We need an industrial quadcopter with long legs for our survey and inspection customers, who also want to carry small parcels and sensor boxes under it. Plan on 100 a year. Take-off mass is 11.5 kg including 2.5 kg of payload, and it should stay up for 18 minutes on one battery. Power is 22.2 V, since customers already own those chargers, and the average draw should be 1,250 W. With the rotors turning it has to fit in a 1.8 m circle, and it must be under 600 mm tall to go in the van.

The payload boxes exist already: up to 130 mm square and 250 mm tall, held by four M4 screws on an 80 mm square and two 4 mm dowels. One dowel is at the middle of one side, the other on the opposite side, 20 mm off the middle. They have a six-pole GX12 plug for 22.2 V and serial data. We also want a stabilised camera that, in level hover, looks anywhere from the horizon to straight down and pans 140 degrees each way. A box must not get in its way.

It works outdoors in light rain and lands on rough ground at up to 0.5 m/s. Crews must change the battery without tools. Both the pilot and someone standing at the aircraft must be able to cut the rotors within half a second. It needs navigation lights. Aim for a build cost of about €6,000, and keep the money spent up front on tooling under €5,000 in total. How it's made and who makes it is up to you.

# The design

**What 11.5 kg asks of four rotors**

In hover each rotor lifts 11.5 × 9.81 / 4 = 28 N. I want nearly twice that for gusts and climbing: the motors reach 53 N each, and the arms are sized for 60 N. The payload hangs with 25 N.

A 25 inch propeller sweeps 0.317 m². At 28 N the ideal power is about 170 W, or 680 W for four. With 55 percent getting from battery to air, full-load hover takes about 1,236 W. The electronics add some 30 W, so 18 minutes use 380 Wh. A six-cell, 20 Ah pack holds 444 Wh. Propellers of 22 inches would raise the rotors' power by 25/22 to about 1,400 W, 150 W over the brief, and 18 minutes would then need about 430 Wh, nearly all that the pack has.

The motors stand on a 1,050 mm diagonal. Neighbouring axes are 742 mm apart, which leaves 107 mm between the discs, and the blade tips stay inside a 1,685 mm circle. They pass 20 mm from the spine's nose.

**Two plates, with the battery between them**

The boxes need the underside and the satellite receiver needs the top, so the battery goes in the middle. Two round plates, 380 mm across and 3 mm thick, stand 97 mm apart on standoffs. A battery under the canopy would mean taking the canopy off at every change. Here a tray slides out at the tail, behind a door with a spring plunger. An ordinary 22 Ah pack weighs 2.55 kg and would put the aircraft 1.17 kg over its budget, so this is a dearer one of 270 Wh/kg, which weighs 1.65 kg.

The pack sits 18 mm aft against nose and camera, and leaves the empty aircraft about 2 mm nose-heavy. A full payload makes it about 8 mm tail-heavy. The rear rotors then carry 8 / 371, or 2 percent, more than the mean.

A moulded shell would be tidier, but its moulds alone would exceed the tooling money. Plates and arm tubes are phenolic laminate and leg tubes glass-fibre epoxy, routed or sawn from stock. Carbon would be much stiffer, but it would cost more for two large plates, twelve arm tubes and twelve leg tubes.

**Arms that also hold the legs**

Each arm has three 12 × 10 mm tubes, two above and one 72.5 mm below, bonded 20 mm deep into milled 6061 fittings with a cross screw in each socket. One 34 mm tube of equal weight would bend about as little. It would, however, need clamps round a thin wall for motor and leg, while the truss ends in two solid posts that take both.

There is no diagonal, so the tubes bend between their sockets. At 60 N each end sees 60 × 125 / 3 = 2,500 N mm. Over 88 mm³ that is 28 MPa, plus about 4 MPa along the tube, against some 100 MPa for the laminate. The price is stiffness: at a modulus of 8 GPa the tip rises about 6 mm.

Each rotor leans 2 degrees about its arm. In hover this adds 28 × sin 2° × 0.525 = 0.5 N m of yaw torque per rotor. The tip yokes are therefore made in two hands.

**Long legs from one strut length**

The payload face is 328 mm above the ground. Two struts per leg lean outward at 35 degrees to a skid wrapped in foam. A triangular leg would carry landings along its tubes, but its corners would all have different angles. Parallel struts make all eight struts and all sixteen strut ends alike, which suits 100 aircraft a year.

A parallelogram folds if its corners turn, so each corner has two bolts 10 mm apart. On slippery ground each strut takes 8.1 N sideways at rest: 8.1 × 150 = 1,215 N mm over 58 mm³, or 21 MPa. Four times the weight brings 84 MPa, and 168 if two legs touch first. Phenolic laminate would break at some 100 MPa, so the leg tubes are glass-fibre epoxy, good for some 300 MPa and about 60 g heavier. They are also stiffer and land harder.

**Rotor motors**

A frameless 5010 motor kit sits on our own turned base and bell, which lets the leads pass under the rotor in a notch. Hover needs an estimated 0.8 N m against 0.9 rated. The rear motors need 0.84 at 11.77 kg, so torque and heat must be measured on the thrust stand. Torque rises with thrust, so the peak rating of 1.5 N m gives 28 × 1.5 / 0.8 = 53 N. Two sealed 6 × 15 × 5 bearings carry the shaft. The lower one bears on a shoulder and takes the thrust; the upper one slides on a wave washer.

**Camera clear of the box**

The camera hangs ahead of the payload on three direct-drive axes. Its hood sweeps a radius of 58.5 mm, and even a 150 mm box clears it by 28 mm. The payload's middle lies 42 mm aft of the body's. At 20 mm a full-size box would stand in one lens's line of sight past about 135 degrees of pan. Here, at 140 degrees, the box's corner stays 12.6 mm off the camera's middle line, and the nearer lens's glass reaches out 12.3 mm. A brass lid balances the pitch motor, so the 0.02 N m roll motor has little weight to hold. Four rubber balls of 0.9 N/mm carry about 0.35 kg, which gives 16 Hz, far below the blades' beat. Two bolts catch the camera if a ball tears. Stops 5 degrees outside each working range keep the leads from winding up.

**Covers without moulds**

Walls, cowl, spine, door and hood are sintered from nylon powder, which needs no tooling and lets bosses, drains and pockets come free. The dome is an open shell, 384 mm across its rim, so it is vacuum formed from 2 mm ABS over one tool. Four star knobs hold it, and a peg lets it on one way only. Fittings are milled; flat metal parts are cut by laser.

**Power, leads and the two ways to stop**

Four 80 A speed controllers lie near the arm roots, each with its fins over a 40 mm fan. Power rises with thrust to the power of 1.5, so at 53 N each takes about 309 × 2.6 = 800 W, or 36 A. That is its limit from the battery, and all four draw 144 A for seconds through a 150 A fuse. The motors' own limit of 52 A would alone let them draw up to 208 A. Whether the pack gives 144 A when cold and nearly empty has to be tried on the bench. Three phases and a lamp pair run to each motor in a rubber sleeve, sealed at the top and drained at its sag.

A latching button on the spine cuts all four drives while the aircraft is on the ground. The pilot's cut works through two relays in the radio and doesn't need the flight controller. A dead radio cuts nothing, so the pilot's cut is tried before each flight.

**Building and servicing it**

The lower plate is fitted out first, then arms, legs, motors and camera go on. Leg clamps stay slack until the leg hangs on its arm, so the forks line it up. The upper plate follows with its electronics, then walls, battery, canopy, propellers and, last, the battery's plug. Phase leads end in plugs, so a motor is changed without soldering once the sealant in the sleeve is cut out.

**Check against the brief**

- Take-off mass, 11.5 kg: the budget is 9.0 kg without payload, and my tally is about 8.98 kg for the parts and 0.29 kg for the leads, of which the twelve phase leads alone make 12 × 0.5 m × 25 g/m = 150 g. Missed by 0.27 kg on that estimate, until the first aircraft is weighed. That, 60 g for the glass-fibre arm tubes and the mass of the second stop button below must be milled out of the eight thick yokes, which weigh some 0.8 kg together. Until then a box may weigh 2.23 kg at most, less both additions.
- Payload, 2.5 kg: each of the plate's four M4 screws takes only 25 / 4 = 6 N, but the 3 mm laminate under their heads has still to be worked out for hard landings. Flying it within 11.5 kg depends on the mass above.
- 18 minutes: to be tested. It takes 380 of 444 Wh at 11.5 kg, and about 393 Wh at 11.77 kg.
- 1,250 W average: missed by about 16 W in full-load hover, at 1,236 W for the rotors and 30 W for the electronics; to be measured over a mission. At 11.77 kg the miss would be about 60 W. Propellers of 26 inches would bring 1,236 × 25 / 26 + 30 = 1,218 W at 11.5 kg, but need 4 percent more torque and a shorter spine nose, which they would pass by only 7 mm. The estimate hangs on the assumed 55 percent, so one rotor must first be measured on a thrust stand.
- 22.2 V: met, 6 × 3.7 V. Whether the customers' chargers suit this pack must be asked of its maker.
- 1.8 m circle: met, 1,685 mm. Under 600 mm tall: met, 529 mm over the button.
- Payload boxes: met, with 328 mm of height for their 250, the given screws and dowels, and the GX12 socket.
- Camera: travel met, ±160 degrees of pan and +25 to −90 of pitch in use. Both lenses' lines of sight clear a full-size box at 140 degrees. A whole picture is missed there: from about 3 degrees beside the nearer line the box still fills it. Leg struts also cross the picture. The buyer should say whether the box's edge and the struts may stay.
- Landing at 0.5 m/s: to be tested by drops. The legs have no springs, and their tubes are stiff. Two legs that touch first see 168 of some 300 MPa at four times the weight. The outer strut also puts half a leg's 226 N into the arm's tip: 28 × 113 / 60 = 53 of some 100 MPa there, besides the load along the tubes. A stone under the skid's outer end sends most of the 226 N that way, near the laminate's limit. The arm tubes must therefore become glass-fibre epoxy too, about 60 g heavier.
- Light rain: to be tested. The receiver's well drains, but the floor has open air windows, and the fans blow damp air at the speed controllers, whose sealing must be settled first.
- Battery change without tools: met, with plunger, straps and plug all worked by hand.
- Rotor cut in half a second: missed for someone standing at the aircraft. The button is designed for 0.25 s, and both cuts are to be tested, but whoever presses it must reach in between spinning rotors. A second one must stand on a boom from one flank, outside the discs but within the 1.8 m circle. The boom's stiffness, its lead and the sideways balance have to be worked out. The model that follows doesn't have it yet, and must have it before its release. Until then nobody may stand at the aircraft while the rotors turn.
- Navigation lights: fitted, one on each motor post, red to port and pale green to starboard. Their colour, brightness and a white tail light have still to be settled.
- €6,000 and the tooling limit: not costed. Laminate stock, printed covers, a single forming tool and repeated leg parts serve them. Both sums must be worked out before release.

The main weak spot is the undiagonalled arm. With about 0.5 kg at its tip on 60 / 6 = 10 N/mm it bounces at some 22 Hz, or perhaps 35 Hz with glass-fibre tubes, which the rotors pass as they spin up. They must be balanced, and all the arm's modes measured on the first frame. So must the flight controller's deck, which rolls at 35 Hz: the rotors turn at an estimated 52 Hz in full-load hover, but only 46 Hz without payload.

design.py (build123d, millimetres) builds the pieces and their assembly, and ends with product, the parts list, where each made piece names the folder of its shop programs. Its other words: bodies: what moves as one, the first standing still; joins: how the copies of a body hold; joints: a tree, each at 0 in the pose drawn; after: joints that move first; holds_by: the pair that keeps a setting, or hand, or load; stops: copies that meet at the end of a range; cables: drawn only; order: each copy with the way it comes from, and how far; show: about six seconds of the product at work; carries: the load of its use; yearly: how many are made in a year; spec: the ratings, loads, sizes and flows of such a product; drives: what moves each axis; tools: tool points with their payload; balances: it walks, flies, swims or balances. Part 1 of 4:

FILE: design.py
import functools
import math

from build123d import *


# The nose points to -y. An arm's own frame has x outward along the arm, y across it and z up from the floor.
ARM_TURNS = (-45, 45, 135, 225)  # front right, rear right, rear left, front left, as seen from ahead
ARM_HANDS = (1, -1, 1, -1)  # 1: the rotor turns clockwise from above, and the arm's +y side faces the flank
MOTOR_R = 525  # half the motor diagonal
CANT = 2  # each rotor leans about its arm, so that its thrust helps its yaw torque
BLADE_TURNS = (37, -53, 50, -57)

# Threads: pitch and clearance hole
PITCH = {2.5: 0.45, 3: 0.5, 4: 0.7, 5: 0.8}
CLEAR = {2.5: 2.9, 3: 3.4, 4: 4.5, 5: 5.5}
LEAD_IN = 0.5

# Centre frame
PLATE_R, PLATE_T = 190, 3
DECK_LOW = 336  # top of the lower plate
DECK_HIGH = 433  # underside of the upper plate
FLOOR_Z, ROOF_Z = DECK_LOW - PLATE_T, DECK_HIGH + PLATE_T
STANDOFF_D, STANDOFF_THREAD, TOMMY_D = 10, 13, 3
FLATS, FLATS_L, FLATS_LEAD_IN = 7, 8, 0.3  # spanner flats at a standoff's foot, square to its cross thread
CLOCK_POCKET, CLOCK_DEPTH = (FLATS + 0.1, 12), 1  # the flats stand in a pocket of the lower plate, which clocks them to 0.8 degrees
STANDOFF_Z = DECK_LOW - CLOCK_DEPTH
STANDOFF_R, STANDOFF_SPREAD = 180, 10  # two standoffs flank each root post
STANDOFF_X, STANDOFF_Y = (STANDOFF_R * f(math.radians(STANDOFF_SPREAD)) for f in (math.cos, math.sin))
BAY_X, BAY_Y = 63, 160  # standoffs at the two mouths of the battery bay
BAY_POSTS = [(sx * BAY_X, sy * BAY_Y) for sy in (-1, 1) for sx in (1, -1)]
WALL_SCREW_Z, WALL_POCKET, WALL_SEAT_R = 383, (9, 11), 187  # the wall screws sit in rectangular pockets
WALL_R, WALL_T, WALL_GAP = 189.5, 2, 0.5
WALL_H = DECK_HIGH - DECK_LOW - 2 * WALL_GAP
MOUTH = 77  # half the opening in the wall at nose and tail
COWL_R, COWL_Y, COWL_BACK = 54, -135, -108
COWL_EARS, COWL_EAR_T = [(66, -171), (-66, -171)], 4  # the cowl's top is bolted under the upper plate, on each side of the nose
BOSS_D = 9

# Arms
TUBE_D, TUBE_WALL, TUBE_L = 12, 1, 290
SOCKET_D, SOCKET_DEPTH, SOCKET_W = 12.1, 20, 16  # 0.05 of epoxy all round
SOCKET_NEAR, SOCKET_FAR = 8.5, 11.5  # tube axis to the cross screw's head, and to the tapped side
SOCKET_SCREW, NOSE_D, NOSE_L = 12, 15, 7  # the cross screw from the mouth; the socket's round end
TUBE_SPAN = TUBE_L - 2 * SOCKET_DEPTH
LOW_Z, LOW_MOUTH = 355, 221
HIGH_Z, HIGH_MOUTH, HIGH_Y = 427.5, 217, 25
ROOT_R, TIP_R, POST_W = 192, 500, 11
YOKE_Z, YOKE_TOP, YOKE_HALF = HIGH_Z - SOCKET_FAR, HIGH_Z + SOCKET_NEAR, HIGH_Y + SOCKET_W / 2
KEY_DEPTH, KEY_W = 2, POST_W + 0.1  # the post's head sits in a groove under its yoke
HEAD_Z, POST_TOP = 405, YOKE_Z + KEY_DEPTH
FLUTE_Z, FLUTE_L, FLUTE_W, FLUTE_DEPTH = 388, 32, 6, 1.5
ROOT_BACK, ROOT_FRONT = 162, 200  # ends of the root post's head
FOOT_H, FOOT_SCREWS, HEEL_R = 12, (167, 177), 3.2
ROOT_SCREWS, TIP_SCREWS = (168, 195.5), (490, 500.5)  # yoke to post
POST_THREAD, LAMP_THREAD, MOUNT_THREAD = 8.5, 5.5, 7.5  # depths of the threads
SPOT_D, SPOT_Z = 7.6, 427  # their counterbores
SHELF_HALF, SHELF_END, CROTCH_R = 37, PLATE_R + 0.3, 204
CHEEK_END, CHEEK_FLUTE, CHEEK_FLUTE_L = 199, (192.5, 425), 12  # the root yoke's two cheeks stand out of the wall, each with an upright flute
KNOB_R = 181
YOKE_WINDOW, YOKE_WINDOW_AT = (13, 15), (182.5, 15.5)
TIP_HEAD, TIP_END, TIP_HALF = 485, 506.5, 19
EYE_R, PAD_R, PAD_Z = 473, 487, 440  # the sleeve's eye, and the leaning pad for the motor plate
GROOVE_W, GROOVE_Z = 3, 436.5  # the lamp lead's way under the motor plate
MOUNT_T, MOUNT_R, MOUNT_HALF = 4, 22, 27
MOUNT_SCREWS = [(x - MOTOR_R, s * y) for x, y in ((491.5, 11), (497, 21)) for s in (1, -1)]
SLEEVE_D, SLEEVE_BORE = 15, 12
SLEEVE_SEAT, SLEEVE_MOUTH = 14.5, 11  # the eyes squeeze the sleeve; the one in the wall is open, so that the wall comes off
SLEEVE_Y, SLEEVE_Z, SLEEVE_START, SLEEVE_END = 17.5, 370, 182, 430
SLEEVE_WAY = [(200, SLEEVE_Y, SLEEVE_Z), (232, 17.5, 368), (268, 17, 357), (302, 17, 339), (341, 17, 321), (381, 17, 314),
              (417, 17, 322), (442, 17, 340), (458, 15, 366), (469, 6, 392), (EYE_R, 0, YOKE_Z - 1)]
POTTING_H, DRAIN_D = 8, 3  # the sleeve is potted at its top and drained at its sag
PHASE_D, POWER_D, MAIN_D, COAX_D, SIGNAL_D, HARNESS_D = 3.2, 3.6, 6.3, 2.5, 1.8, 1.2  # leads
PHASE_LANES, LAMP_LANE = ((-3.4, 0.3), (0, 3.2), (3.4, 0.3)), (0, -3.4)  # where they lie in the sleeve
LEAD_WAY_W, LEAD_WAY_R, LEAD_WAY_CORNER = 11, 15, 3.2  # the phases pass under the rotor in a notch of the motor's base
LEAD_CLAMP, LEAD_CLAMP_GAP = (7, 30, 6), PHASE_D - 0.3  # a bridge squeezes them onto the motor plate

# Legs
STRUT_D, STRUT_WALL, STRUT_L, SPLAY = 10, 1, 336, 35
KNEE_RS = (199, 513)  # upper ends of the inner and the outer strut
CLAMP_BORE = STRUT_D + 0.05
FORK_W, FORK_T, TONGUE_T = 14, 15, 6.5
FORK_SLOT, FORK_LEAD_IN = TONGUE_T + 0.1, 1
FORK_BOLT, FORK_FLOOR, FORK_SEAT, FORK_END = 5, 10, 12, 30  # along the strut, from the middle between the two bolts
FORK_NECK, BOLT_HOLE = 15, 3.1  # two bolts clamp each corner of the leg
EAR_X, EAR_Z, EAR_T, EAR_W = 9.5, 25.5, 10, 9
SLIT, SAW_D, SAW_X, SAW_Z = 1, 32, 19.5, 22  # the slit ends in the saw's own arc
TONGUE_END, TONGUE_HALF = FORK_FLOOR - 0.4, 6.5
GUSSET_Z, GUSSET_STEP, GUSSET_HOLE = 317, 339.5, 4
FOAM_D, FOAM_BORE, FOAM_L = 25, STRUT_D - 0.3, 296
SKID_Z, ANKLE_Z = FOAM_D / 2, 32.5
SKID_FROM, SKID_L = 389, 348
RING_D, RING_L, RING_EAR, RING_SCREW = 16, 13, 13.5, 9.5
EAR_LOW, EAR_HIGH = -4.5, 5.5  # the skid's pinch screw goes in from below, where a key reaches it
EAR_SPOT_D = 6  # a flat seat for its head beside the ring's blend
CAP_D, CAP_BORE, CAP_DEPTH, CAP_WALL = 12, STRUT_D - 0.3, 8, 1.5
SIN, COS = math.sin(math.radians(SPLAY)), math.cos(math.radians(SPLAY))
LEG_L = STRUT_L + 2 * FORK_SEAT
KNEE_Z = ANKLE_Z + LEG_L * COS
ANKLE_RS = [r + LEG_L * SIN for r in KNEE_RS]

# Rotor motors: 24 slots, 28 magnets, 320 rpm a volt; heights from the motor plate
MOTOR_D, BASE_D, BASE_FOOT_D, BASE_T = 55.6, 54, 49, 4.5
PILOT_HOLE, PILOT_D, PILOT_H = 19, 18.9, 1.5
MOTOR_PCD = 25
SEAT_D, STEM_D, STEM_TOP, STEM_BORE = 21.5, 19, 22, 12.5
BASE_VENTS, BASE_VENT_PCD, BASE_VENT_D = 8, 37, 7
BEARING_D, BEARING_BORE, BEARING_W, BEARING_RACES = 15, 6, 5, (8.9, 9.4)  # 696-2RS
BEARING_ZS, BEARING_SEAT = (3, STEM_TOP - BEARING_W), BEARING_D - 0.015  # N7: the lower bearing takes the thrust
WAVE_D, WAVE_BORE, WAVE_T, WAVE_H = 14.6, 12.2, 0.2, 0.9  # 1.7 high when free, 20 N as fitted
FLOAT_SEAT, FLOAT_Z = BEARING_D + 0.01, BEARING_ZS[1] - WAVE_H  # H7: the upper bearing slides, and the wave washer preloads both
STACK_Z, STACK_H, STATOR_D, SLOTS, COIL_R, COIL_RISE = 10.5, 10, 49, 24, 19.3, 2.5
MAGNETS, MAGNET_BORE, IRON_BORE = 28, 49.6, 53
BAND_Z, BAND_TOP = 10, 23
BELL_UNDER, BELL_RIM, BELL_TOP, BELL_HUB_D = 24.5, 27, 31, 30
BELL_VENTS, BELL_VENT_R, BELL_VENT_W, BELL_VENT_ARC = 6, 20.5, 7, 24
COLLAR_D, COLLAR_H, COLLAR_FILLET, SPACER_D = 9, 1.5, 0.6, 8.5
SHAFT_FOOT, SHAFT_THREAD, WASHER_T, WASHER_BORE = 3.3, 8, 1.5, 3.2
SPACER_BORE, SPACER_L = BEARING_BORE + 0.1, BEARING_ZS[1] - BEARING_ZS[0] - BEARING_W
JOURNAL_D, SHAFT_FIT_D, SHAFT_PILOT_D, COLLAR_Z = BEARING_BORE - 0.01, BEARING_BORE + 0.02, 3.95, BELL_TOP - COLLAR_H - COLLAR_FILLET
STEM_FIT_D, SPIGOT_D, SPIGOT_H, SPIGOT_BORE = STEM_D - 0.04, IRON_BORE - 0.04, 2, 50  # glued seats
PROP_D, HUB_D, HUB_H = 635, 30, 6  # 25 x 7.5 inch
PROP_BORE, PROP_PCD = 4, 20  # the propeller's standard face: bore 4, four M3 on a 20 circle
PROP_CAP_D, PROP_CAP_T = 28, 2
# A blade's sections: radius, chord, thickness, angle, lead
BLADE = [(10, 20, 4.6, 0, 0), (20, 24, 4.4, 4, 0), (41, 39, 4.4, 13, -2), (70, 55, 4.6, 17, -4), (104, 63, 4.5, 16, -5), (148, 60, 4.1, 12, -4),
         (199, 51, 3.3, 9, -2), (250, 40, 2.5, 7, 0), (290, 30, 1.9, 6, 0), (309, 22, 1.5, 5.5, -1), (PROP_D / 2, 10, 0.9, 5.5, -3)]

# Navigation lamps
LAMP_Z, LAMP_W, LAMP_H, LAMP_T, LAMP_SCREW = 392, 19, 46, 5.5, 11
LENS_D, LENS_T = 15, 2
LAMP_BOARD, LAMP_PLAY, LAMP_PADS = (15, 42, 1), 0.4, 17.5  # the lead is soldered to two pads
LAMP_WELL, LAMP_NOTCH = (8, 7, 3.6), SIGNAL_D + 0.4  # the potted well over those pads, and the lead's way into it
LAMP_LEAD_Z = LAMP_BOARD[2] + LAMP_NOTCH / 2

# Dome and spine
DOME_R, DOME_RIM_R, DOME_TOP, DOME_T = 190, 192, 523, 2
DOME_SKIRT, SKIRT_DRAFT, SKIRT_BLEND = 8, 8, 10
DOME_RISE = DOME_TOP - ROOF_Z - DOME_SKIRT
DOME_BALL = (DOME_R**2 + DOME_RISE**2) / (2 * DOME_RISE)
DOME_CENTRE = DOME_TOP - DOME_BALL - ROOF_Z
SCOOP_AT, SCOOP_R, SCOOP_DRAFT, SCOOP_BLEND = 186, 25, 10, 5
KNOB_HOLE = 6.5  # takes up the formed shell's scatter
DOME_KEY, DOME_KEY_HOLE = (183, 15), 9.5  # a peg beside the rear right knob lets the dome on one way only
HATCH_W, HATCH_L, HATCH_R = 76, 300, 12  # the dome is open under the spine
SPINE_W, SPINE_TOP, SPINE_T = 114, 525, 2
NOSE_Y, NOSE_Z, CREASE_Y = -248, 493, -186
TAIL_CREASE, TAIL_Y, TAIL_Z = 155, 196, 480
NOTCH_W, NOTCH_Z, BULKHEAD_Y = 60, 490, -203
SPINE_SCREWS = [(sx * 48, y) for y in (-110, 110) for sx in (1, -1)]
NOSE_CAMERA_Z, NOSE_CAMERA, NOSE_LENS = 469, (36, 34, 18), (30, 12)
GNSS_Y, GNSS_D, GNSS_H, GNSS_PROUD = -107, 68, 14, 1.5
BEZEL_D, BEZEL_T, BEZEL_WELL, BEZEL_FLOOR = 56, 3.5, 40, 1
BUTTON_D, BEACON_D, BEACON_Y = 19, 12, 128
SERIAL_PLATE, SERIAL_Y = (28, 16, 0.5), 58
GNSS_SCREWS, NOSE_CAMERA_SCREWS, LEAD_HOLE = [(22, 0), (-22, 0)], [(12, 0), (-12, 0)], 8
GNSS_HOLES = {CLEAR[3]: GNSS_SCREWS, LEAD_HOLE: [(0, 22)]}
SEAL_T, SEAL_GAP = 1, 0.8  # flat seals under button, beacon and receiver, free and squeezed
WELL_DEPTH = GNSS_H - GNSS_PROUD + SEAL_GAP  # the receiver's well drains through both sides of the spine
TAIL_VENTS, TAIL_VENT, TAIL_VENT_PITCH = 9, (5, 26), 10  # warm air leaves by the tail

# Gimbal
YAW_Y, HOOD_TOP, HOOD_H, HOOD_W = -120, 303, 58, 102
HOOD_FRONT, HOOD_T, HOOD_ROOF = 30, 2.5, 3
HOOD_NOTCH_W, HOOD_NOTCH_H = 77, 37
HOOD_SKIRT = 14  # how much lower the hood ends behind the camera
HOOD_CORNER = 21  # cut off its rear corners, so that it sweeps a radius of 58.5
EYE_DROP = 45  # from the hood's top to the roll and pitch axes
YAW_MOTOR = (35, 18, 8, 19, 3)  # diameter, height, bore, screw circle, thread
TILT_MOTOR = (28, 13, 6, 15, 2.5)
MICRO_PLUG, MICRO_HOLE = (2, 4.5), (3, 5.5)  # the harness's plugs, which pass every hollow shaft, and a window for one
YAW_JACK, TILT_JACK = 6.2, 9.5  # a motor's socket lies in its back, so far from the axis
MICRO_DEPTH, MICRO_PROUD = 3, 3  # how far a plug goes in, and stands out
YAW_RANGE, ROLL_RANGE, PITCH_RANGE = (-165, 165), (-50, 50), (-95, 30)  # from stop to stop; the controller keeps 5 degrees off them
YAW_STOP_R, YAW_STOP_D, YAW_LUG_L = 25, 7, 10  # a screw's head under the cradle, and a lug on the hood
ROLL_STOP, PITCH_STOP = (22, 7), (17.5, 4)  # radius and diameter of the pegs that meet the roll arm's two legs
STOP_PLAY = 0.03
CRANK_BACK, CRANK_SIDE, CRANK_T, CRANK_D, CRANK_W = 31, 32, 2.5, 24, 12  # the roll arm
HOOD_BACK = CRANK_BACK + CRANK_T + TILT_MOTOR[1] + HOOD_ROOF
CAMERA_W, CAMERA_DEPTH, CAMERA_H, CAMERA_T = 60, 40, 34, 2  # the case is the module's heat sink: 3 W warm it by 23 K in still air, 12 in flight
CAMERA_ROOF, CAMERA_CORNER, CAMERA_GUSSET = 1.5, 5.5, 7.5  # its pocket's corners are round, and the front ones are left full for the lid's screws
CAMERA_WEB, CAMERA_RELIEF = CRANK_SIDE - TILT_MOTOR[1], (36, 16)  # the pitch motor's seat, and the lightening round it
LID_T, LID_THREAD = 4, 7.5  # the lid is of brass, and balances the pitch motor about the roll axis
MODULE, MODULE_BEVEL = (30, 28, 26), 3  # the camera module, whose back lies on the case in thermal paste
MODULE_JACK_Y, MODULE_JACK_Z = 7, 4  # its two sockets face the lid: power below, video above
VIDEO_PLUG, VIDEO_BARREL = (3.5, 4), (2.4, 3)  # MMCX, diameter and length of body and barrel; it passes every hollow shaft
VIDEO_RING = (2.8, 2)  # its snap ring, and how deep that catches
WINDOW_W, WINDOW_H, WINDOW_T = 44, 20, 1
PORT_S, PORT_PITCH = 15.4, 16.8  # the two lenses look through square ports behind the window
CAMERA_LID_SCREWS, MODULE_SCREWS = [(-16.5, 13.5), (-16.5, -13.5)], [(9, 0), (-9, 0)]
GIMBAL_AT = Vector(0, YAW_Y, HOOD_TOP - EYE_DROP)
CRADLE_Z, CRADLE_T, CRADLE = HOOD_TOP + YAW_MOTOR[1], 2, (104, 66)  # the damped plate that carries the yaw motor
CRADLE_DAMPERS = [(sx * 44, sy * 25) for sx in (1, -1) for sy in (1, -1)]
DAMPER_D, DAMPER_H, DAMPER_HOLE = 15, 10, 8  # rubber balls of 0.9 N/mm, gimbal on 16 Hz
CATCH_BOLTS = [(65, 0), (-65, 0)]  # they hang free through the cradle's ears, and catch it if a ball tears
CATCH_D, CATCH_L, CATCH_HOLE, CATCH_WASHER = 6, 15, 9.5, (12, 4.3, 1)  # their spacers, 3 longer than the cradle hangs low

# Battery bay
BATTERY, BATTERY_Y = (91, 200, 64), 18  # six cells, 20 Ah, set aft to balance nose and gimbal
TRAY_Z, TRAY_T, TRAY_HALF, TRAY_FRONT = 339, 2, 55, -85
TRAY_EAR, TRAY_EAR_L = 57, 12  # half its width at nose and tail, where the rails guide it
GRIP_T, STRAP_W, STRAP_T, STRAP_YS = 1.5, 20, 1.5, (-32, 68)
BATTERY_Z = TRAY_Z + TRAY_T + GRIP_T
RAIL_X, RAIL_W, RAIL_H, RAIL_FRONT, RAIL_END = 49.5, 10.5, 12, -89, 153
RAMP_TOP, RAMP_END, TOE_L, TOE_DEPTH = 148, 164.5, 9.5, 2  # the lower lip runs down into a slot of the plate
GROOVE_OUT = TRAY_EAR + 0.5
LIFT_Y, TOOTH_Y, TOOTH_H = 35, 92, 2.5  # the groove is higher from here on, and a tooth hangs in it
RAIL_SCREW_X, RAIL_SCREW_YS, INSERT = 62.5, (-72, 20, 135), (5, 4, 6)
RAIL_SCREWS = [(s * RAIL_SCREW_X, y) for s in (1, -1) for y in RAIL_SCREW_YS]
# The payload face: four M4 on an 80 square and two 4 H7 dowel holes. A load of 150 x 150, centred on it, clears gimbal and fans
PAYLOAD_T, PAYLOAD_SQUARE, PAYLOAD_Y, PAYLOAD_BAR, PAYLOAD_SCREW_X = 5, 80, 42, 14, 64.5  # so far aft, a box of 130 clears both lenses at 140 degrees of pan
PAYLOAD_HOLES, PAYLOAD_SCREWS = ([(sx * x, PAYLOAD_Y + sy * PAYLOAD_SQUARE / 2) for sx in (1, -1) for sy in (1, -1)]
                                 for x in (PAYLOAD_SQUARE / 2, PAYLOAD_SCREW_X))
DOWEL_D, DOWELS = 4, [(-PAYLOAD_SQUARE / 2, PAYLOAD_Y), (PAYLOAD_SQUARE / 2, PAYLOAD_Y + 20)]  # one way round only
OUTLET_AT, OUTLET_D, OUTLET_BACK = (122, 0), 12, 6.5  # the payload's socket, GX12
DOOR_T, DOOR_Y, DOOR_NOTCH = 2.5, BAY_Y + STANDOFF_D / 2, (76, 39)
DOOR_SWING, KNUCKLE_D, KNUCKLE_H = 113.7, 15, 12  # the door opens until it meets the corner wall
LATCH_AT, LATCH_D, LATCH_L, LATCH_PIN, LATCH_TRAVEL = (35, 178), 8, 15, 4, 4  # an index plunger
LATCH_EAR, LATCH_NUT, LATCH_NUT_Z = 20, (13, 4), 6.5  # its thin nut lies in a slot of the door's ear
MAIN_Y, MAIN_BODY, MAIN_L, MAIN_POLE = 185, (32, 16), 29, 6.5  # the battery's socket, whose mouth lies outside the door
MAIN_SCREWS, MAIN_PLUG_L, MAIN_PIN, PLUG_GRIP = [(21, -12), (-21, -12)], 20, 10, 0.04
FUSE, FUSE_Y, FUSE_STUDS, FUSE_SCREWS = (24, 54, 18), 91, 30, [(0, 22), (0, -22)]  # the main fuse's holder

# Electronics
ESC, ESC_R, ESC_Y, ESC_SCREWS = (66, 34, 22), 108, 40, [(27.5, 11), (-27.5, -11)]
ESC_SLOTS, ESC_SLOT_W, ESC_FIN_PITCH, ESC_FIN_H = 11, 2.5, 4, 10  # fins underneath, in a fan's draught: 10 W warm them by 25 K
FAN_S, FAN_T, FAN_PITCH, FAN_HOLE, FAN_BORE = 40, 10, 32, 3.5, 37.4
FAN_HUB, FAN_BLADES, FAN_STRUTS, FAN_STRUT_T = 21, 7, 3, 2
GUARD_T, MESH_T, MESH_PITCH, MESH_GAP = 3, 0.5, 2.5, 2  # a guard under each fan; what passes its mesh passes the fins too
FAN_SCREWS = [(0, s * FAN_PITCH / math.sqrt(2)) for s in (1, -1)]  # at the two corners that lie beside the controller
BULLET_D, BULLET_PIN, BULLET_BODY, BULLET_H = 4, 8, 5.5, 10  # the phase plugs, which pass the sleeve one by one
BULLETS = [(27, 7 * n) for n in (-1, 0, 1)]
PDB, PDB_Y, PDB_Z = (116, 100, 2), -8, ROOF_Z + 6
PDB_TOP = PDB_Z + PDB[2]
STACK_POSTS, STACK_POST_H = [(sx * 28, sy * 35) for sx in (1, -1) for sy in (1, -1)], 20
XT60_AT, XT60, XT60_PITCH, XT60_HOLE = [(48, -17), (48, 17), (-48, 17), (-48, -17)], (8.2, 15.6, 16), 7.2, 4.5
FEED_Y, FEED_HOLE = 34, 5.2  # the 8 AWG leads' pads
LAMP_JACKS = [(37, -24), (37, 24), (-37, 24), (-37, -24)]
FAN_JACKS = [(53.7, -31), (53.7, 31), (-53.7, 31), (-53.7, -31)]
AUX_JACKS = {"radio": (-45, -37), "computer": (45, -37), "payload": (45, 37)}
FRONT_Y, FRONT_JACKS = -53, {"canopy": -35, "control": -14, "cut": 2, "flight": 16, "gimbal": 32}  # latching sockets, no two alike
DECK_BASE, DECK_BASE_Z = (72, 84), PDB_TOP + STACK_POST_H
DECK_DAMPERS = [(sx * 28, sy * 19) for sx in (1, -1) for sy in (1, -1)]
# The flight deck is of stainless steel and wide: it bounces at 26 Hz and rolls at 35, its highest mode, under the rotors' 46 Hz in an empty hover
FC_DECK, FC_DECK_T, FC_DECK_Z = (84, 72), CRADLE_T, DECK_BASE_Z + PLATE_T + DAMPER_H
FC, FC_SCREWS = (42, 84, 14), [(0, 30), (0, -30)]
RADIO, RADIO_X, COMPUTER, COMPUTER_X, BOX_SCREWS = (36, 60, 14), -114, (44, 80, 20), 116, [(0, 22), (0, -22)]
ANTENNA_D, ANTENNA_L, ANTENNAS = 9, 36, [(165, 55), (-165, 55)]  # they hang under the lower plate, one on each side
SMA_D, SMA_PITCH, SMA_L, RADIO_PORTS = 6.35, 0.706, 5, [(0, 24), (0, -24)]  # SMA, 1/4-36
BULKHEAD_L, CRIMP_D, CRIMP_L, ELBOW_Z = 12, 4.5, 12, 10  # the coax leads' jacks and angled plugs
DRIVER, DRIVER_Y, DRIVER_SCREWS = (44, 30, 12), -156, [(16, 0), (-16, 0)]  # the gimbal's controller
GROMMET_HOLE, GROMMET_BORE, GROMMET_D = 20, 14, 23
GROMMETS = [(73, -17), (73, 17), (-73, 17), (-73, -17), (0, -128)]
DRIVER_JACKS = {"power": -15, "yaw": -8.1, "pitch": -2.7, "camera": 2.7, "roll": 8.1, "computer": 15}
COMPUTER_FRONT, COMPUTER_REAR = {"power": -15, "gimbal": -5, "video": 5, "nose": 15}, {"radio": -10, "payload": 10}  # its sockets

UP, DOWN = (Align.CENTER, Align.CENTER, Align.MIN), (Align.CENTER, Align.CENTER, Align.MAX)


def polar(r, angle):
    return r * math.cos(math.radians(angle)), r * math.sin(math.radians(angle))


def ring_of(pcd, count, start=45):
    return [polar(pcd / 2, start + 360 * k / count) for k in range(count)]


def on_arms(points):
    """Points of an arm's frame, on all four arms."""
    return [tuple(Vector(x, y).rotate(Axis.Z, turn))[:2] for turn in ARM_TURNS for x, y in points]


def round_bar(at, way, d, length):
    return Solid.make_cylinder(d / 2, length, Plane(at, z_dir=way))


def drill(at, way, d, depth, lead=0.0):
    """A hole from a point on a face, with a 45 degree lead-in."""
    add(round_bar(at, way, d, depth), mode=Mode.SUBTRACT)
    if lead:
        add(Solid.make_cone(d / 2 + lead, d / 2, lead, Plane(at, z_dir=way)), mode=Mode.SUBTRACT)


def tap(at, way, d, depth):
    """A blind thread, with its core hole two pitches deeper."""
    drill(at, way, d - PITCH[d], depth + 2 * PITCH[d])
    drill(at, way, d, depth)


def outline(corners):
    """A face from corners (x, y) or (x, y, radius)."""
    with BuildSketch() as sketch:
        with BuildLine():
            Polyline(*[c[:2] for c in corners], close=True)
        make_face()
        for c in corners:
            if len(c) > 2:
                fillet(sketch.vertices().sort_by_distance((*c[:2], 0))[0], c[2])
    face = sketch.face()
    return face if face.normal_at().Z > 0 else -face


def turned(corners):
    """A body of revolution about z from corners (radius, z)."""
    return Solid.revolve(Plane.XZ * outline(corners), 360, Axis.Z)


def sleeve_of(d, bore, length):
    with BuildPart() as tube:
        with BuildSketch():
            Circle(d / 2)
            Circle(bore / 2, mode=Mode.SUBTRACT)
        extrude(amount=length)
    return tube.part


# ---------------------------------------------------------------- arms

def along_strut(r, s, n=0.0):
    """A point s down a strut from its knee at r, and n to its upper side."""
    return r + s * SIN + n * COS, KNEE_Z - s * COS + n * SIN


def low_socket(root):
    """Underside and top of the lower tube's socket: its cross screw goes in from above at the root, from below at the tip."""
    return (LOW_Z - SOCKET_FAR, LOW_Z + SOCKET_NEAR) if root else (LOW_Z - SOCKET_NEAR, LOW_Z + SOCKET_FAR)


def post_profile(root):
    """Side outline of the root post or the motor post, in the arm's frame."""
    low, high = low_socket(root)
    r, knee = (ROOT_R, KNEE_RS[0]) if root else (TIP_R, KNEE_RS[1])
    inner, outer = r - POST_W / 2, r + POST_W / 2
    tongue = [(inner, GUSSET_Z, 4), (*along_strut(knee, TONGUE_END, -TONGUE_HALF), 2), (*along_strut(knee, TONGUE_END, TONGUE_HALF), 2)]
    if root:
        return outline([(ROOT_BACK, DECK_LOW), (inner, DECK_LOW, HEEL_R), *tongue, (outer, low, 3.2), (LOW_MOUTH, low), (LOW_MOUTH, high),
                        (outer, high, 3.2), (outer, HEAD_Z - 3, 6), (ROOT_FRONT, HEAD_Z, 3), (ROOT_FRONT, POST_TOP),
                        (ROOT_BACK, POST_TOP), (ROOT_BACK, HEAD_Z, 2), (inner, HEAD_Z, 6), (inner, DECK_LOW + FOOT_H, 6),
                        (ROOT_BACK, DECK_LOW + FOOT_H, 2)])
    mouth = LOW_MOUTH + TUBE_SPAN
    return outline([(mouth, low), (inner, low, 3.2), *tongue, (outer, low + 3, 10), (outer, POST_TOP), (TIP_HEAD, POST_TOP), (TIP_HEAD, HEAD_Z, 2),
                    (inner, HEAD_Z, 4), (inner, high, 3.2), (mouth, high)])


def post_steps(root):
    """Where a post keeps the socket's width, and where it is thinned to the tongue."""
    low, high = low_socket(root)
    if root:
        heel = ROOT_R - POST_W / 2 - HEEL_R - 0.3
        tongue = [(heel, 300), (240, 300), (240, GUSSET_STEP), (heel, GUSSET_STEP, 3.5)]
    else:
        tongue = [(460, 300), (540, 300), (540, low - 3.5), (460, low - 3.5)]
    return outline([(150, 300), (540, 300), (540, high + 3.5), (150, high + 3.5)]), outline(tongue)


def post_datum(root):
    return Vector(ROOT_R if root else TIP_R, 0, LOW_Z)


def gusset_hole(root):
    return (ROOT_R - 0.5, GUSSET_Z + 5) if root else (TIP_R + 1, GUSSET_Z + 7)


def post(root):
    r, knee, screws = (ROOT_R, KNEE_RS[0], ROOT_SCREWS) if root else (TIP_R, KNEE_RS[1], TIP_SCREWS)
    mouth, way = (LOW_MOUTH, -1) if root else (LOW_MOUTH + TUBE_SPAN, 1)
    side = Plane.XZ * Pos(-r, -LOW_Z)
    wide, tongue = post_steps(root)
    with BuildPart() as part:
        extrude(side * post_profile(root), amount=POST_W / 2, both=True)
        extrude(side * (post_profile(root) & wide), amount=SOCKET_W / 2, both=True)
        for s in (1, -1):
            extrude(Pos(0, s * TONGUE_T / 2, 0) * (side * tongue), amount=SOCKET_W, dir=(0, s, 0), mode=Mode.SUBTRACT)
            with BuildSketch(Plane.XZ.offset(s * POST_W / 2)):
                with Locations((0, FLUTE_Z - LOW_Z)):
                    SlotOverall(FLUTE_L, FLUTE_W, rotation=90)
            extrude(amount=-s * FLUTE_DEPTH, mode=Mode.SUBTRACT)
            x, z = along_strut(knee, s * FORK_BOLT)
            drill((x - r, -TONGUE_T, z - LOW_Z), (0, 1, 0), BOLT_HOLE, 2 * TONGUE_T)
        x, z = gusset_hole(root)
        drill((x - r, -TONGUE_T, z - LOW_Z), (0, 1, 0), GUSSET_HOLE, 2 * TONGUE_T)
        tube_socket((mouth - r, 0, 0), way, -way)
        for x in screws:
            tap((x - r, 0, POST_TOP - LOW_Z), (0, 0, -1), 4, POST_THREAD)
        if root:
            for x in FOOT_SCREWS:
                tap((x - r, 0, DECK_LOW - LOW_Z), (0, 0, 1), 4, POST_THREAD)
        else:
            for z in (LAMP_Z - LAMP_SCREW, LAMP_Z + LAMP_SCREW):
                tap((POST_W / 2, 0, z - LOW_Z), (-1, 0, 0), 2.5, LAMP_THREAD)
    return part.part


def tube_socket(mouth, way, head):
    """A bonded socket along x with its cross screw, whose head lies above (1) or below (-1)."""
    with Locations(Plane(mouth, x_dir=(0, 0, head), z_dir=(way, 0, 0))):
        block = Solid.make_box(SOCKET_NEAR + SOCKET_FAR + 1, SOCKET_W + 1, NOSE_L, Plane((-SOCKET_FAR - 0.5, -SOCKET_W / 2 - 0.5, 0)))
        add(block - round_bar((0, 0, 0), (0, 0, 1), NOSE_D, NOSE_L), mode=Mode.SUBTRACT)
    drill(mouth, (way, 0, 0), SOCKET_D, SOCKET_DEPTH, LEAD_IN)
    at = Vector(mouth) + Vector(way * SOCKET_SCREW, 0, head * SOCKET_NEAR)
    drill(at, (0, 0, -head), 3, SOCKET_NEAR + SOCKET_FAR)
    drill(at, (0, 0, -head), CLEAR[3], SOCKET_NEAR)


def make_root_post():
    return post(True)


def make_motor_post():
    return post(False)


def both_sides(half):
    return half + [(c[0], -c[1], *c[2:]) for c in reversed(half)]


def root_yoke_plan():
    inside = HIGH_Y - SOCKET_W / 2
    return Pos(-ROOT_R, 0) * outline(both_sides([(CROTCH_R, inside, 6), (HIGH_MOUTH, inside), (HIGH_MOUTH, YOKE_HALF), (CHEEK_END + 4, YOKE_HALF, 4),
                                                 (CHEEK_END, SHELF_HALF, 3), (STANDOFF_X - 6, SHELF_HALF, 5),
                                                 (STANDOFF_X - 6, 22, 6), (ROOT_BACK, 9, 4)]))


def yoke_windows():
    x, y = YOKE_WINDOW_AT
    with BuildSketch() as windows:
        with Locations((x - ROOT_R, y), (x - ROOT_R, -y)):
            RectangleRounded(*YOKE_WINDOW, 3.5)
    return windows.sketch


def make_root_yoke():
    """Origin under the yoke, on the root post's axis."""
    with BuildPart() as yoke:
        extrude(root_yoke_plan(), amount=YOKE_TOP - YOKE_Z)
        with Locations((SHELF_END - ROOT_R, 0, DECK_HIGH - YOKE_Z)):
            Box(40, 90, PLATE_T, align=(Align.MAX, Align.CENTER, Align.MIN), mode=Mode.SUBTRACT)
        Box(80, KEY_W, KEY_DEPTH, align=UP, mode=Mode.SUBTRACT)
        for s in (1, -1):
            tube_socket((HIGH_MOUTH - ROOT_R, s * HIGH_Y, SOCKET_FAR), -1, 1)
            drill((STANDOFF_X - ROOT_R, s * STANDOFF_Y, 0), (0, 0, 1), CLEAR[4], 20)
            with BuildSketch(Plane.XZ.offset(s * SHELF_HALF)):
                with Locations((CHEEK_FLUTE[0] - ROOT_R, CHEEK_FLUTE[1] - YOKE_Z)):
                    SlotOverall(CHEEK_FLUTE_L, FLUTE_W, rotation=90)
            extrude(amount=-s * FLUTE_DEPTH, mode=Mode.SUBTRACT)
        for x in ROOT_SCREWS:
            drill((x - ROOT_R, 0, 0), (0, 0, 1), CLEAR[4], 20)
            drill((x - ROOT_R, 0, SPOT_Z - YOKE_Z), (0, 0, 1), SPOT_D, 20)
        drill((KNOB_R - ROOT_R, 0, 0), (0, 0, 1), 5, 20)
        extrude(yoke_windows(), amount=YOKE_TOP - YOKE_Z, mode=Mode.SUBTRACT)
    return yoke.part


def tip_yoke_plan():
    mouth, inside = HIGH_MOUTH + TUBE_SPAN, HIGH_Y - SOCKET_W / 2
    return Pos(-TIP_R, 0) * outline(both_sides([(EYE_R - 10, 10, 9.9), (EYE_R + 10, 10, 3.4), (EYE_R + 10, inside, 3.4),
                                                (mouth, inside), (mouth, YOKE_HALF), (PAD_R + 6, YOKE_HALF, 4), (TIP_END, TIP_HALF, 4)]))


def pad_frame(hand):
    """The leaning pad on the tip yoke, in the yoke's frame, with its origin on the rotor's axis."""
    return Pos(MOTOR_R - TIP_R, 0, PAD_Z - YOKE_Z) * Rot(-hand * CANT, 0, 0)


@functools.cache
def make_tip_yoke_cw():
    pad = pad_frame(1)
    with BuildPart() as yoke:
        extrude(tip_yoke_plan(), amount=PAD_Z - YOKE_Z + 2)
        split(bisect_by=Plane(pad), keep=Keep.BOTTOM)
        with Locations((PAD_R - TIP_R, 0, YOKE_TOP - YOKE_Z)):
            Box(40, 90, 10, align=(Align.MAX, Align.CENTER, Align.MIN), mode=Mode.SUBTRACT)
        with Locations((0, 0, GROOVE_Z - YOKE_Z)):
            Box(40, GROOVE_W, 10, align=UP, mode=Mode.SUBTRACT)
        Box(80, KEY_W, KEY_DEPTH, align=UP, mode=Mode.SUBTRACT)
        drill((EYE_R - TIP_R, 0, YOKE_TOP - YOKE_Z), (0, 0, -1), SLEEVE_SEAT, 20, LEAD_IN)
        for s in (1, -1):
            tube_socket((HIGH_MOUTH + TUBE_SPAN - TIP_R, s * HIGH_Y, SOCKET_FAR), 1, 1)
        for x in TIP_SCREWS:
            drill((x - TIP_R, 0, 0), (0, 0, 1), CLEAR[4], 30)
            drill((x - TIP_R, 0, SPOT_Z - YOKE_Z), (0, 0, 1), SPOT_D, 20)
        for x, y in MOUNT_SCREWS:
            tap((pad * Pos(x, y)).position, -Plane(pad).z_dir, 3, MOUNT_THREAD)
    return yoke.part


def make_tip_yoke_ccw():
    with BuildPart() as yoke:
        add(make_tip_yoke_cw())
        mirror(about=Plane.XZ, mode=Mode.REPLACE)
    return yoke.part


def make_motor_plate():
    """Origin under the plate, on the rotor's axis."""
    tail = PAD_R - MOTOR_R + 0.2
    with BuildPart() as plate:
        with BuildSketch():
            add(outline(both_sides([(tail, MOUNT_HALF - 10, 4), (tail + 7, MOUNT_HALF, 5), polar(MOUNT_R, 80)])))
            Circle(MOUNT_R)
            Circle(PILOT_HOLE / 2, mode=Mode.SUBTRACT)
            with Locations(*MOUNT_SCREWS, *ring_of(MOTOR_PCD, 4)):
                Circle(CLEAR[3] / 2, mode=Mode.SUBTRACT)
        extrude(amount=MOUNT_T)
    return plate.part


def make_arm_tube():
    with BuildPart() as tube:
        add(sleeve_of(TUBE_D, TUBE_D - 2 * TUBE_WALL, TUBE_L))
        for z in (SOCKET_DEPTH - SOCKET_SCREW, TUBE_L - SOCKET_DEPTH + SOCKET_SCREW):
            drill((-TUBE_D, 0, z), (1, 0, 0), CLEAR[3], 2 * TUBE_D)
    return tube.part


def sleeve_path(hand):
    """The motor leads' way from the body wall to the tip yoke, in the arm's frame."""
    way = [Vector(x, hand * y, z) for x, y, z in SLEEVE_WAY]
    return Wire([Edge.make_line((SLEEVE_START, hand * SLEEVE_Y, SLEEVE_Z), way[0]), Edge.make_spline(way, [Vector(1, 0, 0), Vector(0, 0, 1)]),
                 Edge.make_line(way[-1], (EYE_R, 0, SLEEVE_END))])


def make_sleeve(hand):
    path = sleeve_path(hand).translate((-SLEEVE_START, 0, -SLEEVE_Z))
    with BuildPart() as sleeve:
        with BuildSketch(Plane(path @ 0, z_dir=(1, 0, 0))):
            Circle(SLEEVE_D / 2)
            Circle(SLEEVE_BORE / 2, mode=Mode.SUBTRACT)
        sweep(path=path)
        x, y, z = min(SLEEVE_WAY, key=lambda point: point[2])
        drill((x - SLEEVE_START, hand * y, z - SLEEVE_Z), (0, 0, -1), DRAIN_D, SLEEVE_D)
    return sleeve.part


def make_sleeve_potting():
    """Sealant round the four leads, in the sleeve's upper end."""
    with BuildPart() as potting:
        with BuildSketch():
            Circle(SLEEVE_BORE / 2)
            pierce({PHASE_D: [(-over, side) for side, over in PHASE_LANES], SIGNAL_D: [(-LAMP_LANE[1], LAMP_LANE[0])]})
        extrude(amount=POTTING_H)
    return potting.part


def make_lead_clamp():
    """Origin on the motor plate, between its two inner screws."""
    w, l, h = LEAD_CLAMP
    with BuildPart() as clamp:
        with BuildSketch():
            RectangleRounded(w, l, 3)
            pierce({CLEAR[3]: [(0, y) for _, y in MOUNT_SCREWS[:2]]})
        extrude(amount=h)
        Box(w, LEAD_WAY_W, LEAD_CLAMP_GAP, align=UP, mode=Mode.SUBTRACT)
    return clamp.part


# ---------------------------------------------------------------- legs

def make_strut():
    return sleeve_of(STRUT_D, STRUT_D - 2 * STRUT_WALL, STRUT_L)


def strut_end_collar():
    with BuildSketch() as collar:
        Circle(FORK_W / 2)
        add(outline([(0, -EAR_T / 2), (EAR_X + EAR_W / 2 - 0.5, -EAR_T / 2, 1), (EAR_X + EAR_W / 2 - 0.5, EAR_T / 2, 1), (0, EAR_T / 2)]))
        fillet(collar.vertices().filter_by_position(Axis.X, 1, FORK_W / 2), 3.2)
    return collar.sketch


def make_strut_end():
    """A fork on two bolts, and a slit collar that a pinch screw draws onto the strut; z runs up the strut."""
    with BuildPart() as end:
        with BuildSketch(Plane.XZ):
            with Locations((0, -FORK_BOLT)):
                Circle(FORK_W / 2)
                Rectangle(FORK_W, FORK_BOLT + FORK_NECK, align=(Align.CENTER, Align.MIN))
        extrude(amount=FORK_T / 2, both=True)
        with Locations((0, 0, FORK_FLOOR)):
            Box(2 * FORK_W, FORK_SLOT, 30, align=DOWN, mode=Mode.SUBTRACT)
        tip, mouth = -FORK_BOLT - FORK_W / 2, FORK_SLOT / 2 + FORK_LEAD_IN
        extrude(Plane.YZ * outline([(-mouth, tip), (mouth, tip), (0, tip + mouth)]), amount=FORK_W, both=True, mode=Mode.SUBTRACT)
        extrude(Pos(0, 0, FORK_NECK) * strut_end_collar(), amount=FORK_END - FORK_NECK)
        under = EAR_Z - EAR_W / 2
        extrude(Plane.XZ * outline([(FORK_W / 2, 0), (20, 0), (20, under), (FORK_W / 2, under, 3.1)]), amount=FORK_T, both=True, mode=Mode.SUBTRACT)
        drill((0, 0, FORK_END), (0, 0, -1), CLAMP_BORE, FORK_END - FORK_SEAT, LEAD_IN)
        with BuildSketch(Plane.XZ):
            with Locations((SAW_X, SAW_Z + 10)):
                SlotCenterToCenter(20, SAW_D, rotation=90)
        extrude(amount=SLIT / 2, both=True, mode=Mode.SUBTRACT)
        for z in (FORK_BOLT, -FORK_BOLT):
            drill((0, -FORK_T, z), (0, 1, 0), BOLT_HOLE, 2 * FORK_T)
        drill((EAR_X, -FORK_T, EAR_Z), (0, 1, 0), CLEAR[3], 2 * FORK_T)
    return end.part


def ankle(s, n=0.0):
    """A point s up the strut from the ankle and n to its upper side, as (x, z) in the skid clamp's frame."""
    return -s * SIN + n * COS, ANKLE_Z - SKID_Z + s * COS + n * SIN


def clamp_side():
    """The skid clamp seen from the side: its top ends square to the strut."""
    top = [(x, ankle(TONGUE_END)[1] + (x - ankle(TONGUE_END)[0]) * SIN / COS) for x in (-RING_L / 2, 1)]
    return outline([(-RING_L / 2, -RING_D), (RING_L / 2, -RING_D), (RING_L / 2, ankle(0)[1] + 3, 6), (*top[1], 2), (*top[0], 2)])


def make_skid_clamp():
    """Origin on the skid's axis, which runs along x."""
    with BuildPart() as clamp:
        with BuildSketch(Plane.YZ) as section:
            Circle(RING_D / 2)
            Rectangle(TONGUE_T, 36, align=(Align.CENTER, Align.MIN))
            add(outline([(0, EAR_LOW), (RING_EAR, EAR_LOW, 1), (RING_EAR, EAR_HIGH, 1), (0, EAR_HIGH)]))
            fillet([v for v in section.vertices() if abs(math.hypot(v.X, v.Y) - RING_D / 2) < 0.01 and abs(v.Y) > 1], 2.6)
        extrude(amount=RING_L / 2, both=True)
        extrude(Plane.XZ * clamp_side(), amount=RING_D, both=True, mode=Mode.INTERSECT)
        for s in (1, -1):
            drill((s * RING_L / 2, 0, 0), (-s, 0, 0), CLAMP_BORE, RING_L / 2, LEAD_IN)
            x, z = ankle(s * FORK_BOLT)
            drill((x, -TONGUE_T, z), (0, 1, 0), BOLT_HOLE, 2 * TONGUE_T)
        Box(2 * RING_L, RING_D, SLIT, align=(Align.CENTER, Align.MIN, Align.CENTER), mode=Mode.SUBTRACT)
        drill((0, RING_SCREW, EAR_HIGH), (0, 0, -1), 3, EAR_HIGH - EAR_LOW)
        drill((0, RING_SCREW, EAR_LOW), (0, 0, 1), CLEAR[3], -EAR_LOW)
        drill((0, RING_SCREW, EAR_LOW), (0, 0, -1), EAR_SPOT_D, RING_D / 2)
    return clamp.part


def make_skid_tube():
    return sleeve_of(STRUT_D, STRUT_D - 2 * STRUT_WALL, SKID_L)


def make_skid_foam():
    return sleeve_of(FOAM_D, FOAM_BORE, FOAM_L)


def make_skid_cap():
    with BuildPart() as cap:
        add(turned([(0, -CAP_WALL), (CAP_D / 2, -CAP_WALL, 1.2), (CAP_D / 2, CAP_DEPTH), (CAP_BORE / 2, CAP_DEPTH), (CAP_BORE / 2, 0), (0, 0)]))
    return cap.part


# ---------------------------------------------------------------- rotors

def base_vents():
    return [(x, y) for x, y in ring_of(BASE_VENT_PCD, BASE_VENTS, 22.5) if x > -LEAD_WAY_R]

def make_motor_base():
    low, seat, upper = BEARING_ZS[0] + BEARING_W, BEARING_SEAT / 2, FLOAT_SEAT / 2
    with BuildPart() as base:
        add(turned([(seat + 0.3, -PILOT_H), (PILOT_D / 2 - 0.3, -PILOT_H), (PILOT_D / 2, 0.3 - PILOT_H), (PILOT_D / 2, 0), (BASE_FOOT_D / 2, 0),
                    (BASE_D / 2, BASE_T - 2), (BASE_D / 2, BASE_T), (SEAT_D / 2, BASE_T), (SEAT_D / 2, STACK_Z), (STEM_FIT_D / 2, STACK_Z),
                    (STEM_FIT_D / 2, STEM_TOP - 0.4), (STEM_FIT_D / 2 - 0.4, STEM_TOP), (upper + 0.3, STEM_TOP), (upper, STEM_TOP - 0.3),
                    (upper, FLOAT_Z), (STEM_BORE / 2, FLOAT_Z), (STEM_BORE / 2, low), (seat, low), (seat, 0.3 - PILOT_H)]))
        for x, y in ring_of(MOTOR_PCD, 4):
            drill((x, y, 0), (0, 0, 1), 3, BASE_T)
        for x, y in base_vents():
            drill((x, y, 0), (0, 0, 1), BASE_VENT_D, BASE_T)
        with BuildSketch():
            with Locations((-LEAD_WAY_R, 0)):
                RectangleRounded(BASE_D / 2, LEAD_WAY_W, LEAD_WAY_CORNER, align=(Align.MAX, Align.CENTER))
        extrude(amount=BASE_T, mode=Mode.SUBTRACT)
    return base.part


def bell_vent():
    with BuildSketch() as vent:
        with BuildLine(mode=Mode.PRIVATE):
            arc = CenterArc((0, 0), BELL_VENT_R, -BELL_VENT_ARC / 2, BELL_VENT_ARC)
        SlotArc(arc, BELL_VENT_W)
    return vent.sketch


def make_bell():
    spigot, bore, rim = SPIGOT_D / 2, BEARING_BORE / 2, BAND_TOP - SPIGOT_H
    with BuildPart() as bell:
        add(turned([(bore, STEM_TOP), (SPACER_D / 2, STEM_TOP), (SPACER_D / 2, BELL_UNDER), (SPIGOT_BORE / 2, BELL_UNDER), (SPIGOT_BORE / 2, rim),
                    (spigot - 0.3, rim), (spigot, rim + 0.3), (spigot, BAND_TOP), (MOTOR_D / 2, BAND_TOP), (MOTOR_D / 2, BELL_RIM - 1),
                    (MOTOR_D / 2 - 1.5, BELL_RIM + 0.5), (BELL_HUB_D / 2, BELL_TOP), (COLLAR_D / 2 + 0.1, BELL_TOP),
                    (COLLAR_D / 2 + 0.1, COLLAR_Z), (bore + 0.3, COLLAR_Z), (bore, COLLAR_Z - 0.3)]))
        with BuildSketch(Plane.XY.offset(BELL_UNDER)):
            with PolarLocations(0, BELL_VENTS):
                add(bell_vent())
        extrude(amount=BELL_TOP - BELL_UNDER, mode=Mode.SUBTRACT)
        for x, y in ring_of(PROP_PCD, 4):
            drill((x, y, BELL_TOP), (0, 0, -1), 3, BELL_TOP - BELL_UNDER)
    return bell.part


def make_magnet_ring():
    with BuildPart() as ring:
        with BuildSketch(Plane.XY.offset(STACK_Z)):
            Circle(IRON_BORE / 2 + 0.5)
            Circle(MAGNET_BORE / 2, mode=Mode.SUBTRACT)
            with PolarLocations(MAGNET_BORE / 2 + 0.6, MAGNETS):
                Rectangle(2, 1, mode=Mode.SUBTRACT)
        extrude(amount=STACK_H)
        with Locations((0, 0, BAND_Z)):
            add(sleeve_of(MOTOR_D, IRON_BORE, BAND_TOP - BAND_Z))
    return ring.part


def aerofoil(r, chord, thick, angle, lead, hand):
    """A blade's section at radius r; a clockwise blade leads with its -y edge."""
    stations = (0, 0.04, 0.15, 0.35, 0.6, 0.82, 1)
    fat = (0.06, 0.45, 0.85, 1, 0.8, 0.45, 0.1)
    camber = min(angle / 5, 1) * 0.035 * chord
    cos, sin = polar(1, angle)

    def point(u, side):
        y, z = (u - 0.45) * chord - lead, 4 * camber * u * (1 - u) - 0.7 * camber + side * thick / 2
        return Vector(r, hand * (y * cos + z * sin), HUB_H / 2 - y * sin + z * cos)

    back, face = ([point(u, s * f) for u, f in zip(stations, fat)] for s in (1, -1))
    return Wire([Edge.make_spline(back[::-1] + face, parameters=list(range(14))), Edge.make_line(face[-1], back[-1])])


def make_propeller(hand):
    blade = Solid.make_loft([aerofoil(*row, hand) for row in BLADE])
    with BuildPart() as propeller:
        Cylinder(HUB_D / 2, HUB_H, align=UP)
        with PolarLocations(0, 2):
            add(blade)
        drill((0, 0, 0), (0, 0, 1), PROP_BORE, HUB_H)
        for x, y in ring_of(PROP_PCD, 4):
            drill((x, y, 0), (0, 0, 1), 3.1, HUB_H)
    return propeller.part


def make_propeller_cap():
    with BuildPart() as cap:
        with BuildSketch():
            Circle(PROP_CAP_D / 2)
            Circle(CLEAR[4] / 2, mode=Mode.SUBTRACT)
            with Locations(*ring_of(PROP_PCD, 4)):
                Circle(CLEAR[3] / 2, mode=Mode.SUBTRACT)
        extrude(amount=PROP_CAP_T)
    return cap.part


# ---------------------------------------------------------------- covers

def wall_ring(start, end):
    """The body wall between two angles, cut back round the root posts and yokes; z = 0 is the lower plate's top."""
    with BuildPart() as wall:
        with BuildSketch(Plane.XZ.rotated((0, 0, start))):
            with Locations((WALL_R, WALL_GAP)):
                Rectangle(WALL_T, WALL_H, align=(Align.MAX, Align.MIN))
        revolve(axis=Axis.Z, revolution_arc=end - start)
        with PolarLocations(PLATE_R, 4, 45):
            Box(40, SOCKET_W + 2 * WALL_GAP, 2 * WALL_H + 10, mode=Mode.SUBTRACT)
            with Locations((0, 0, YOKE_Z - DECK_LOW - WALL_GAP)):
                Box(40, 2 * (SHELF_HALF + WALL_GAP), 30, align=UP, mode=Mode.SUBTRACT)
    return wall.part


def wall_saddle(angle):
    """A boss that seats on a standoff, for one screw in a rectangular pocket."""
    way, z, (w, h) = Vector(*polar(1, angle)), Vector(0, 0, WALL_SCREW_Z - DECK_LOW), WALL_POCKET
    with Locations(Plane(way * (STANDOFF_R + 3.5) + z, x_dir=(0, 0, 1), z_dir=way)):
        Box(h + 3, w + 3, WALL_R - STANDOFF_R - 4, align=UP)
    with Locations(Plane(way * WALL_SEAT_R + z, x_dir=(0, 0, 1), z_dir=way)):
        Box(h, w, 2 * WALL_T, align=UP, mode=Mode.SUBTRACT)
    drill(way * STANDOFF_R, (0, 0, 1), STANDOFF_D, WALL_H)
    drill(way * STANDOFF_R + z, way, CLEAR[3], 20)


def make_side_wall():
    with BuildPart() as wall:
        add(wall_ring(-45, 45))
        for hand, turn in zip(ARM_HANDS[:2], ARM_TURNS):
            at, way = Vector(SLEEVE_START + 1, hand * SLEEVE_Y, SLEEVE_Z - DECK_LOW).rotate(Axis.Z, turn), Vector(*polar(1, turn))
            add(round_bar(at, way, SLEEVE_D + 3, 4.4))
            wall_saddle(turn + hand * STANDOFF_SPREAD)
            drill(at, way, SLEEVE_SEAT, 20)
            with Locations(Plane(at, x_dir=(0, 0, hand), z_dir=way)):
                Box(SLEEVE_MOUTH, SLEEVE_D, 20, align=(Align.CENTER, Align.MIN, Align.MIN), mode=Mode.SUBTRACT)
    return wall.part


@functools.cache
def make_corner_wall_right():
    with BuildPart() as wall:
        add(wall_ring(-80, -45))
        split(bisect_by=Plane.YZ.offset(MOUTH))
        wall_saddle(-45 - STANDOFF_SPREAD)
    return wall.part


def make_corner_wall_left():
    with BuildPart() as wall:
        add(make_corner_wall_right())
        mirror(about=Plane.YZ, mode=Mode.REPLACE)
    return wall.part


def make_front_cowl():
    """The rounded front between the plates; origin on its axis, on the lower plate."""
    back, z, ears = COWL_BACK - COWL_Y, WALL_SCREW_Z - DECK_LOW, shifted(COWL_EARS, y=-COWL_Y)
    with BuildPart() as cowl:
        with BuildSketch(Plane.XY.offset(WALL_GAP)):
            Circle(COWL_R)
            Rectangle(2 * COWL_R, back, align=(Align.CENTER, Align.MIN))
        extrude(amount=WALL_H)
        with Locations((0, -BAY_Y - COWL_Y - 3.5, z)):
            Box(2 * BAY_X + BOSS_D, 4.5, 12, align=(Align.CENTER, Align.MAX, Align.CENTER))
        with BuildSketch(Plane.XY.offset(DECK_HIGH - DECK_LOW)):
            with Locations((0, ears[0][1])):
                SlotCenterToCenter(2 * ears[0][0], BOSS_D)
            pierce({CLEAR[3]: ears})
        extrude(amount=-COWL_EAR_T)
        with BuildSketch():
            Circle(COWL_R - WALL_T)
            Rectangle(2 * (COWL_R - WALL_T), COWL_R, align=(Align.CENTER, Align.MIN))
            with Locations((0, back)):
                Rectangle(3 * COWL_R, COWL_R, align=(Align.CENTER, Align.MIN))
        extrude(amount=WALL_H + 1, mode=Mode.SUBTRACT)
        for s in (1, -1):
            drill((s * BAY_X, -BAY_Y - COWL_Y, 0), (0, 0, 1), STANDOFF_D, WALL_H)
            drill((s * BAY_X, -BAY_Y - COWL_Y, z), (0, -1, 0), CLEAR[3], 10)
    return cowl.part


@functools.cache
def dome_body(inset=0.0):
    """The dome as a solid on a slab, inset from its outer skin; z = 0 is the upper plate's top."""
    slope, brim = math.tan(math.radians(SCOOP_DRAFT)), DOME_T - inset
    scoop = SCOOP_R + inset / math.cos(math.radians(SCOOP_DRAFT)) - slope * inset
    lean = math.tan(math.radians(SKIRT_DRAFT))
    skirt = DOME_R + lean * DOME_SKIRT - inset
    with BuildPart() as dome:
        with BuildSketch(Plane.XZ) as half:
            with Locations((0, DOME_CENTRE)):
                Circle(DOME_BALL - inset)
            add(outline([(0, -20), (skirt + lean * 20, -20), (skirt - lean * 100, 100), (0, 100)]), mode=Mode.INTERSECT)
            fillet(half.vertices().filter_by_position(Axis.Y, 0, 30), SKIRT_BLEND - inset)
        revolve(axis=Axis.Z)
        with PolarLocations(SCOOP_AT, 4, 45):
            add(Solid.make_cone(scoop - slope * 30, scoop + slope * 70, 100, Plane.XY.offset(brim - 30)), mode=Mode.SUBTRACT)
        fillet([e for e in dome.edges() if e.geom_type == GeomType.BSPLINE], SCOOP_BLEND - inset)
        with Locations((0, 0, brim)):
            Cylinder(DOME_RIM_R + 20, 25, align=DOWN)
    return dome.part


def spine_screw(x, y, inset):
    """Where the dome's radius through (x, y) of its outer skin lies, inset from that skin; and that radius's direction."""
    way = Vector(x, y, math.sqrt(DOME_BALL**2 - x * x - y * y)).normalized()
    return Vector(0, 0, DOME_CENTRE) + way * (DOME_BALL - inset), way


def dome_key():
    return on_arms([DOME_KEY])[1]


def make_dome():
    with BuildPart() as dome:
        add(dome_body())
        Cylinder(DOME_RIM_R, 100, align=UP, mode=Mode.INTERSECT)
        add(dome_body(DOME_T), mode=Mode.SUBTRACT)
        with BuildSketch():
            RectangleRounded(HATCH_W, HATCH_L, HATCH_R)
            with PolarLocations(KNOB_R, 4, 45):
                Circle(KNOB_HOLE / 2)
            with Locations(dome_key()):
                Circle(DOME_KEY_HOLE / 2)
        extrude(amount=100, mode=Mode.SUBTRACT)
        for x, y in SPINE_SCREWS:
            drill(*spine_screw(x, y, 5), CLEAR[3], 10)
    return dome.part
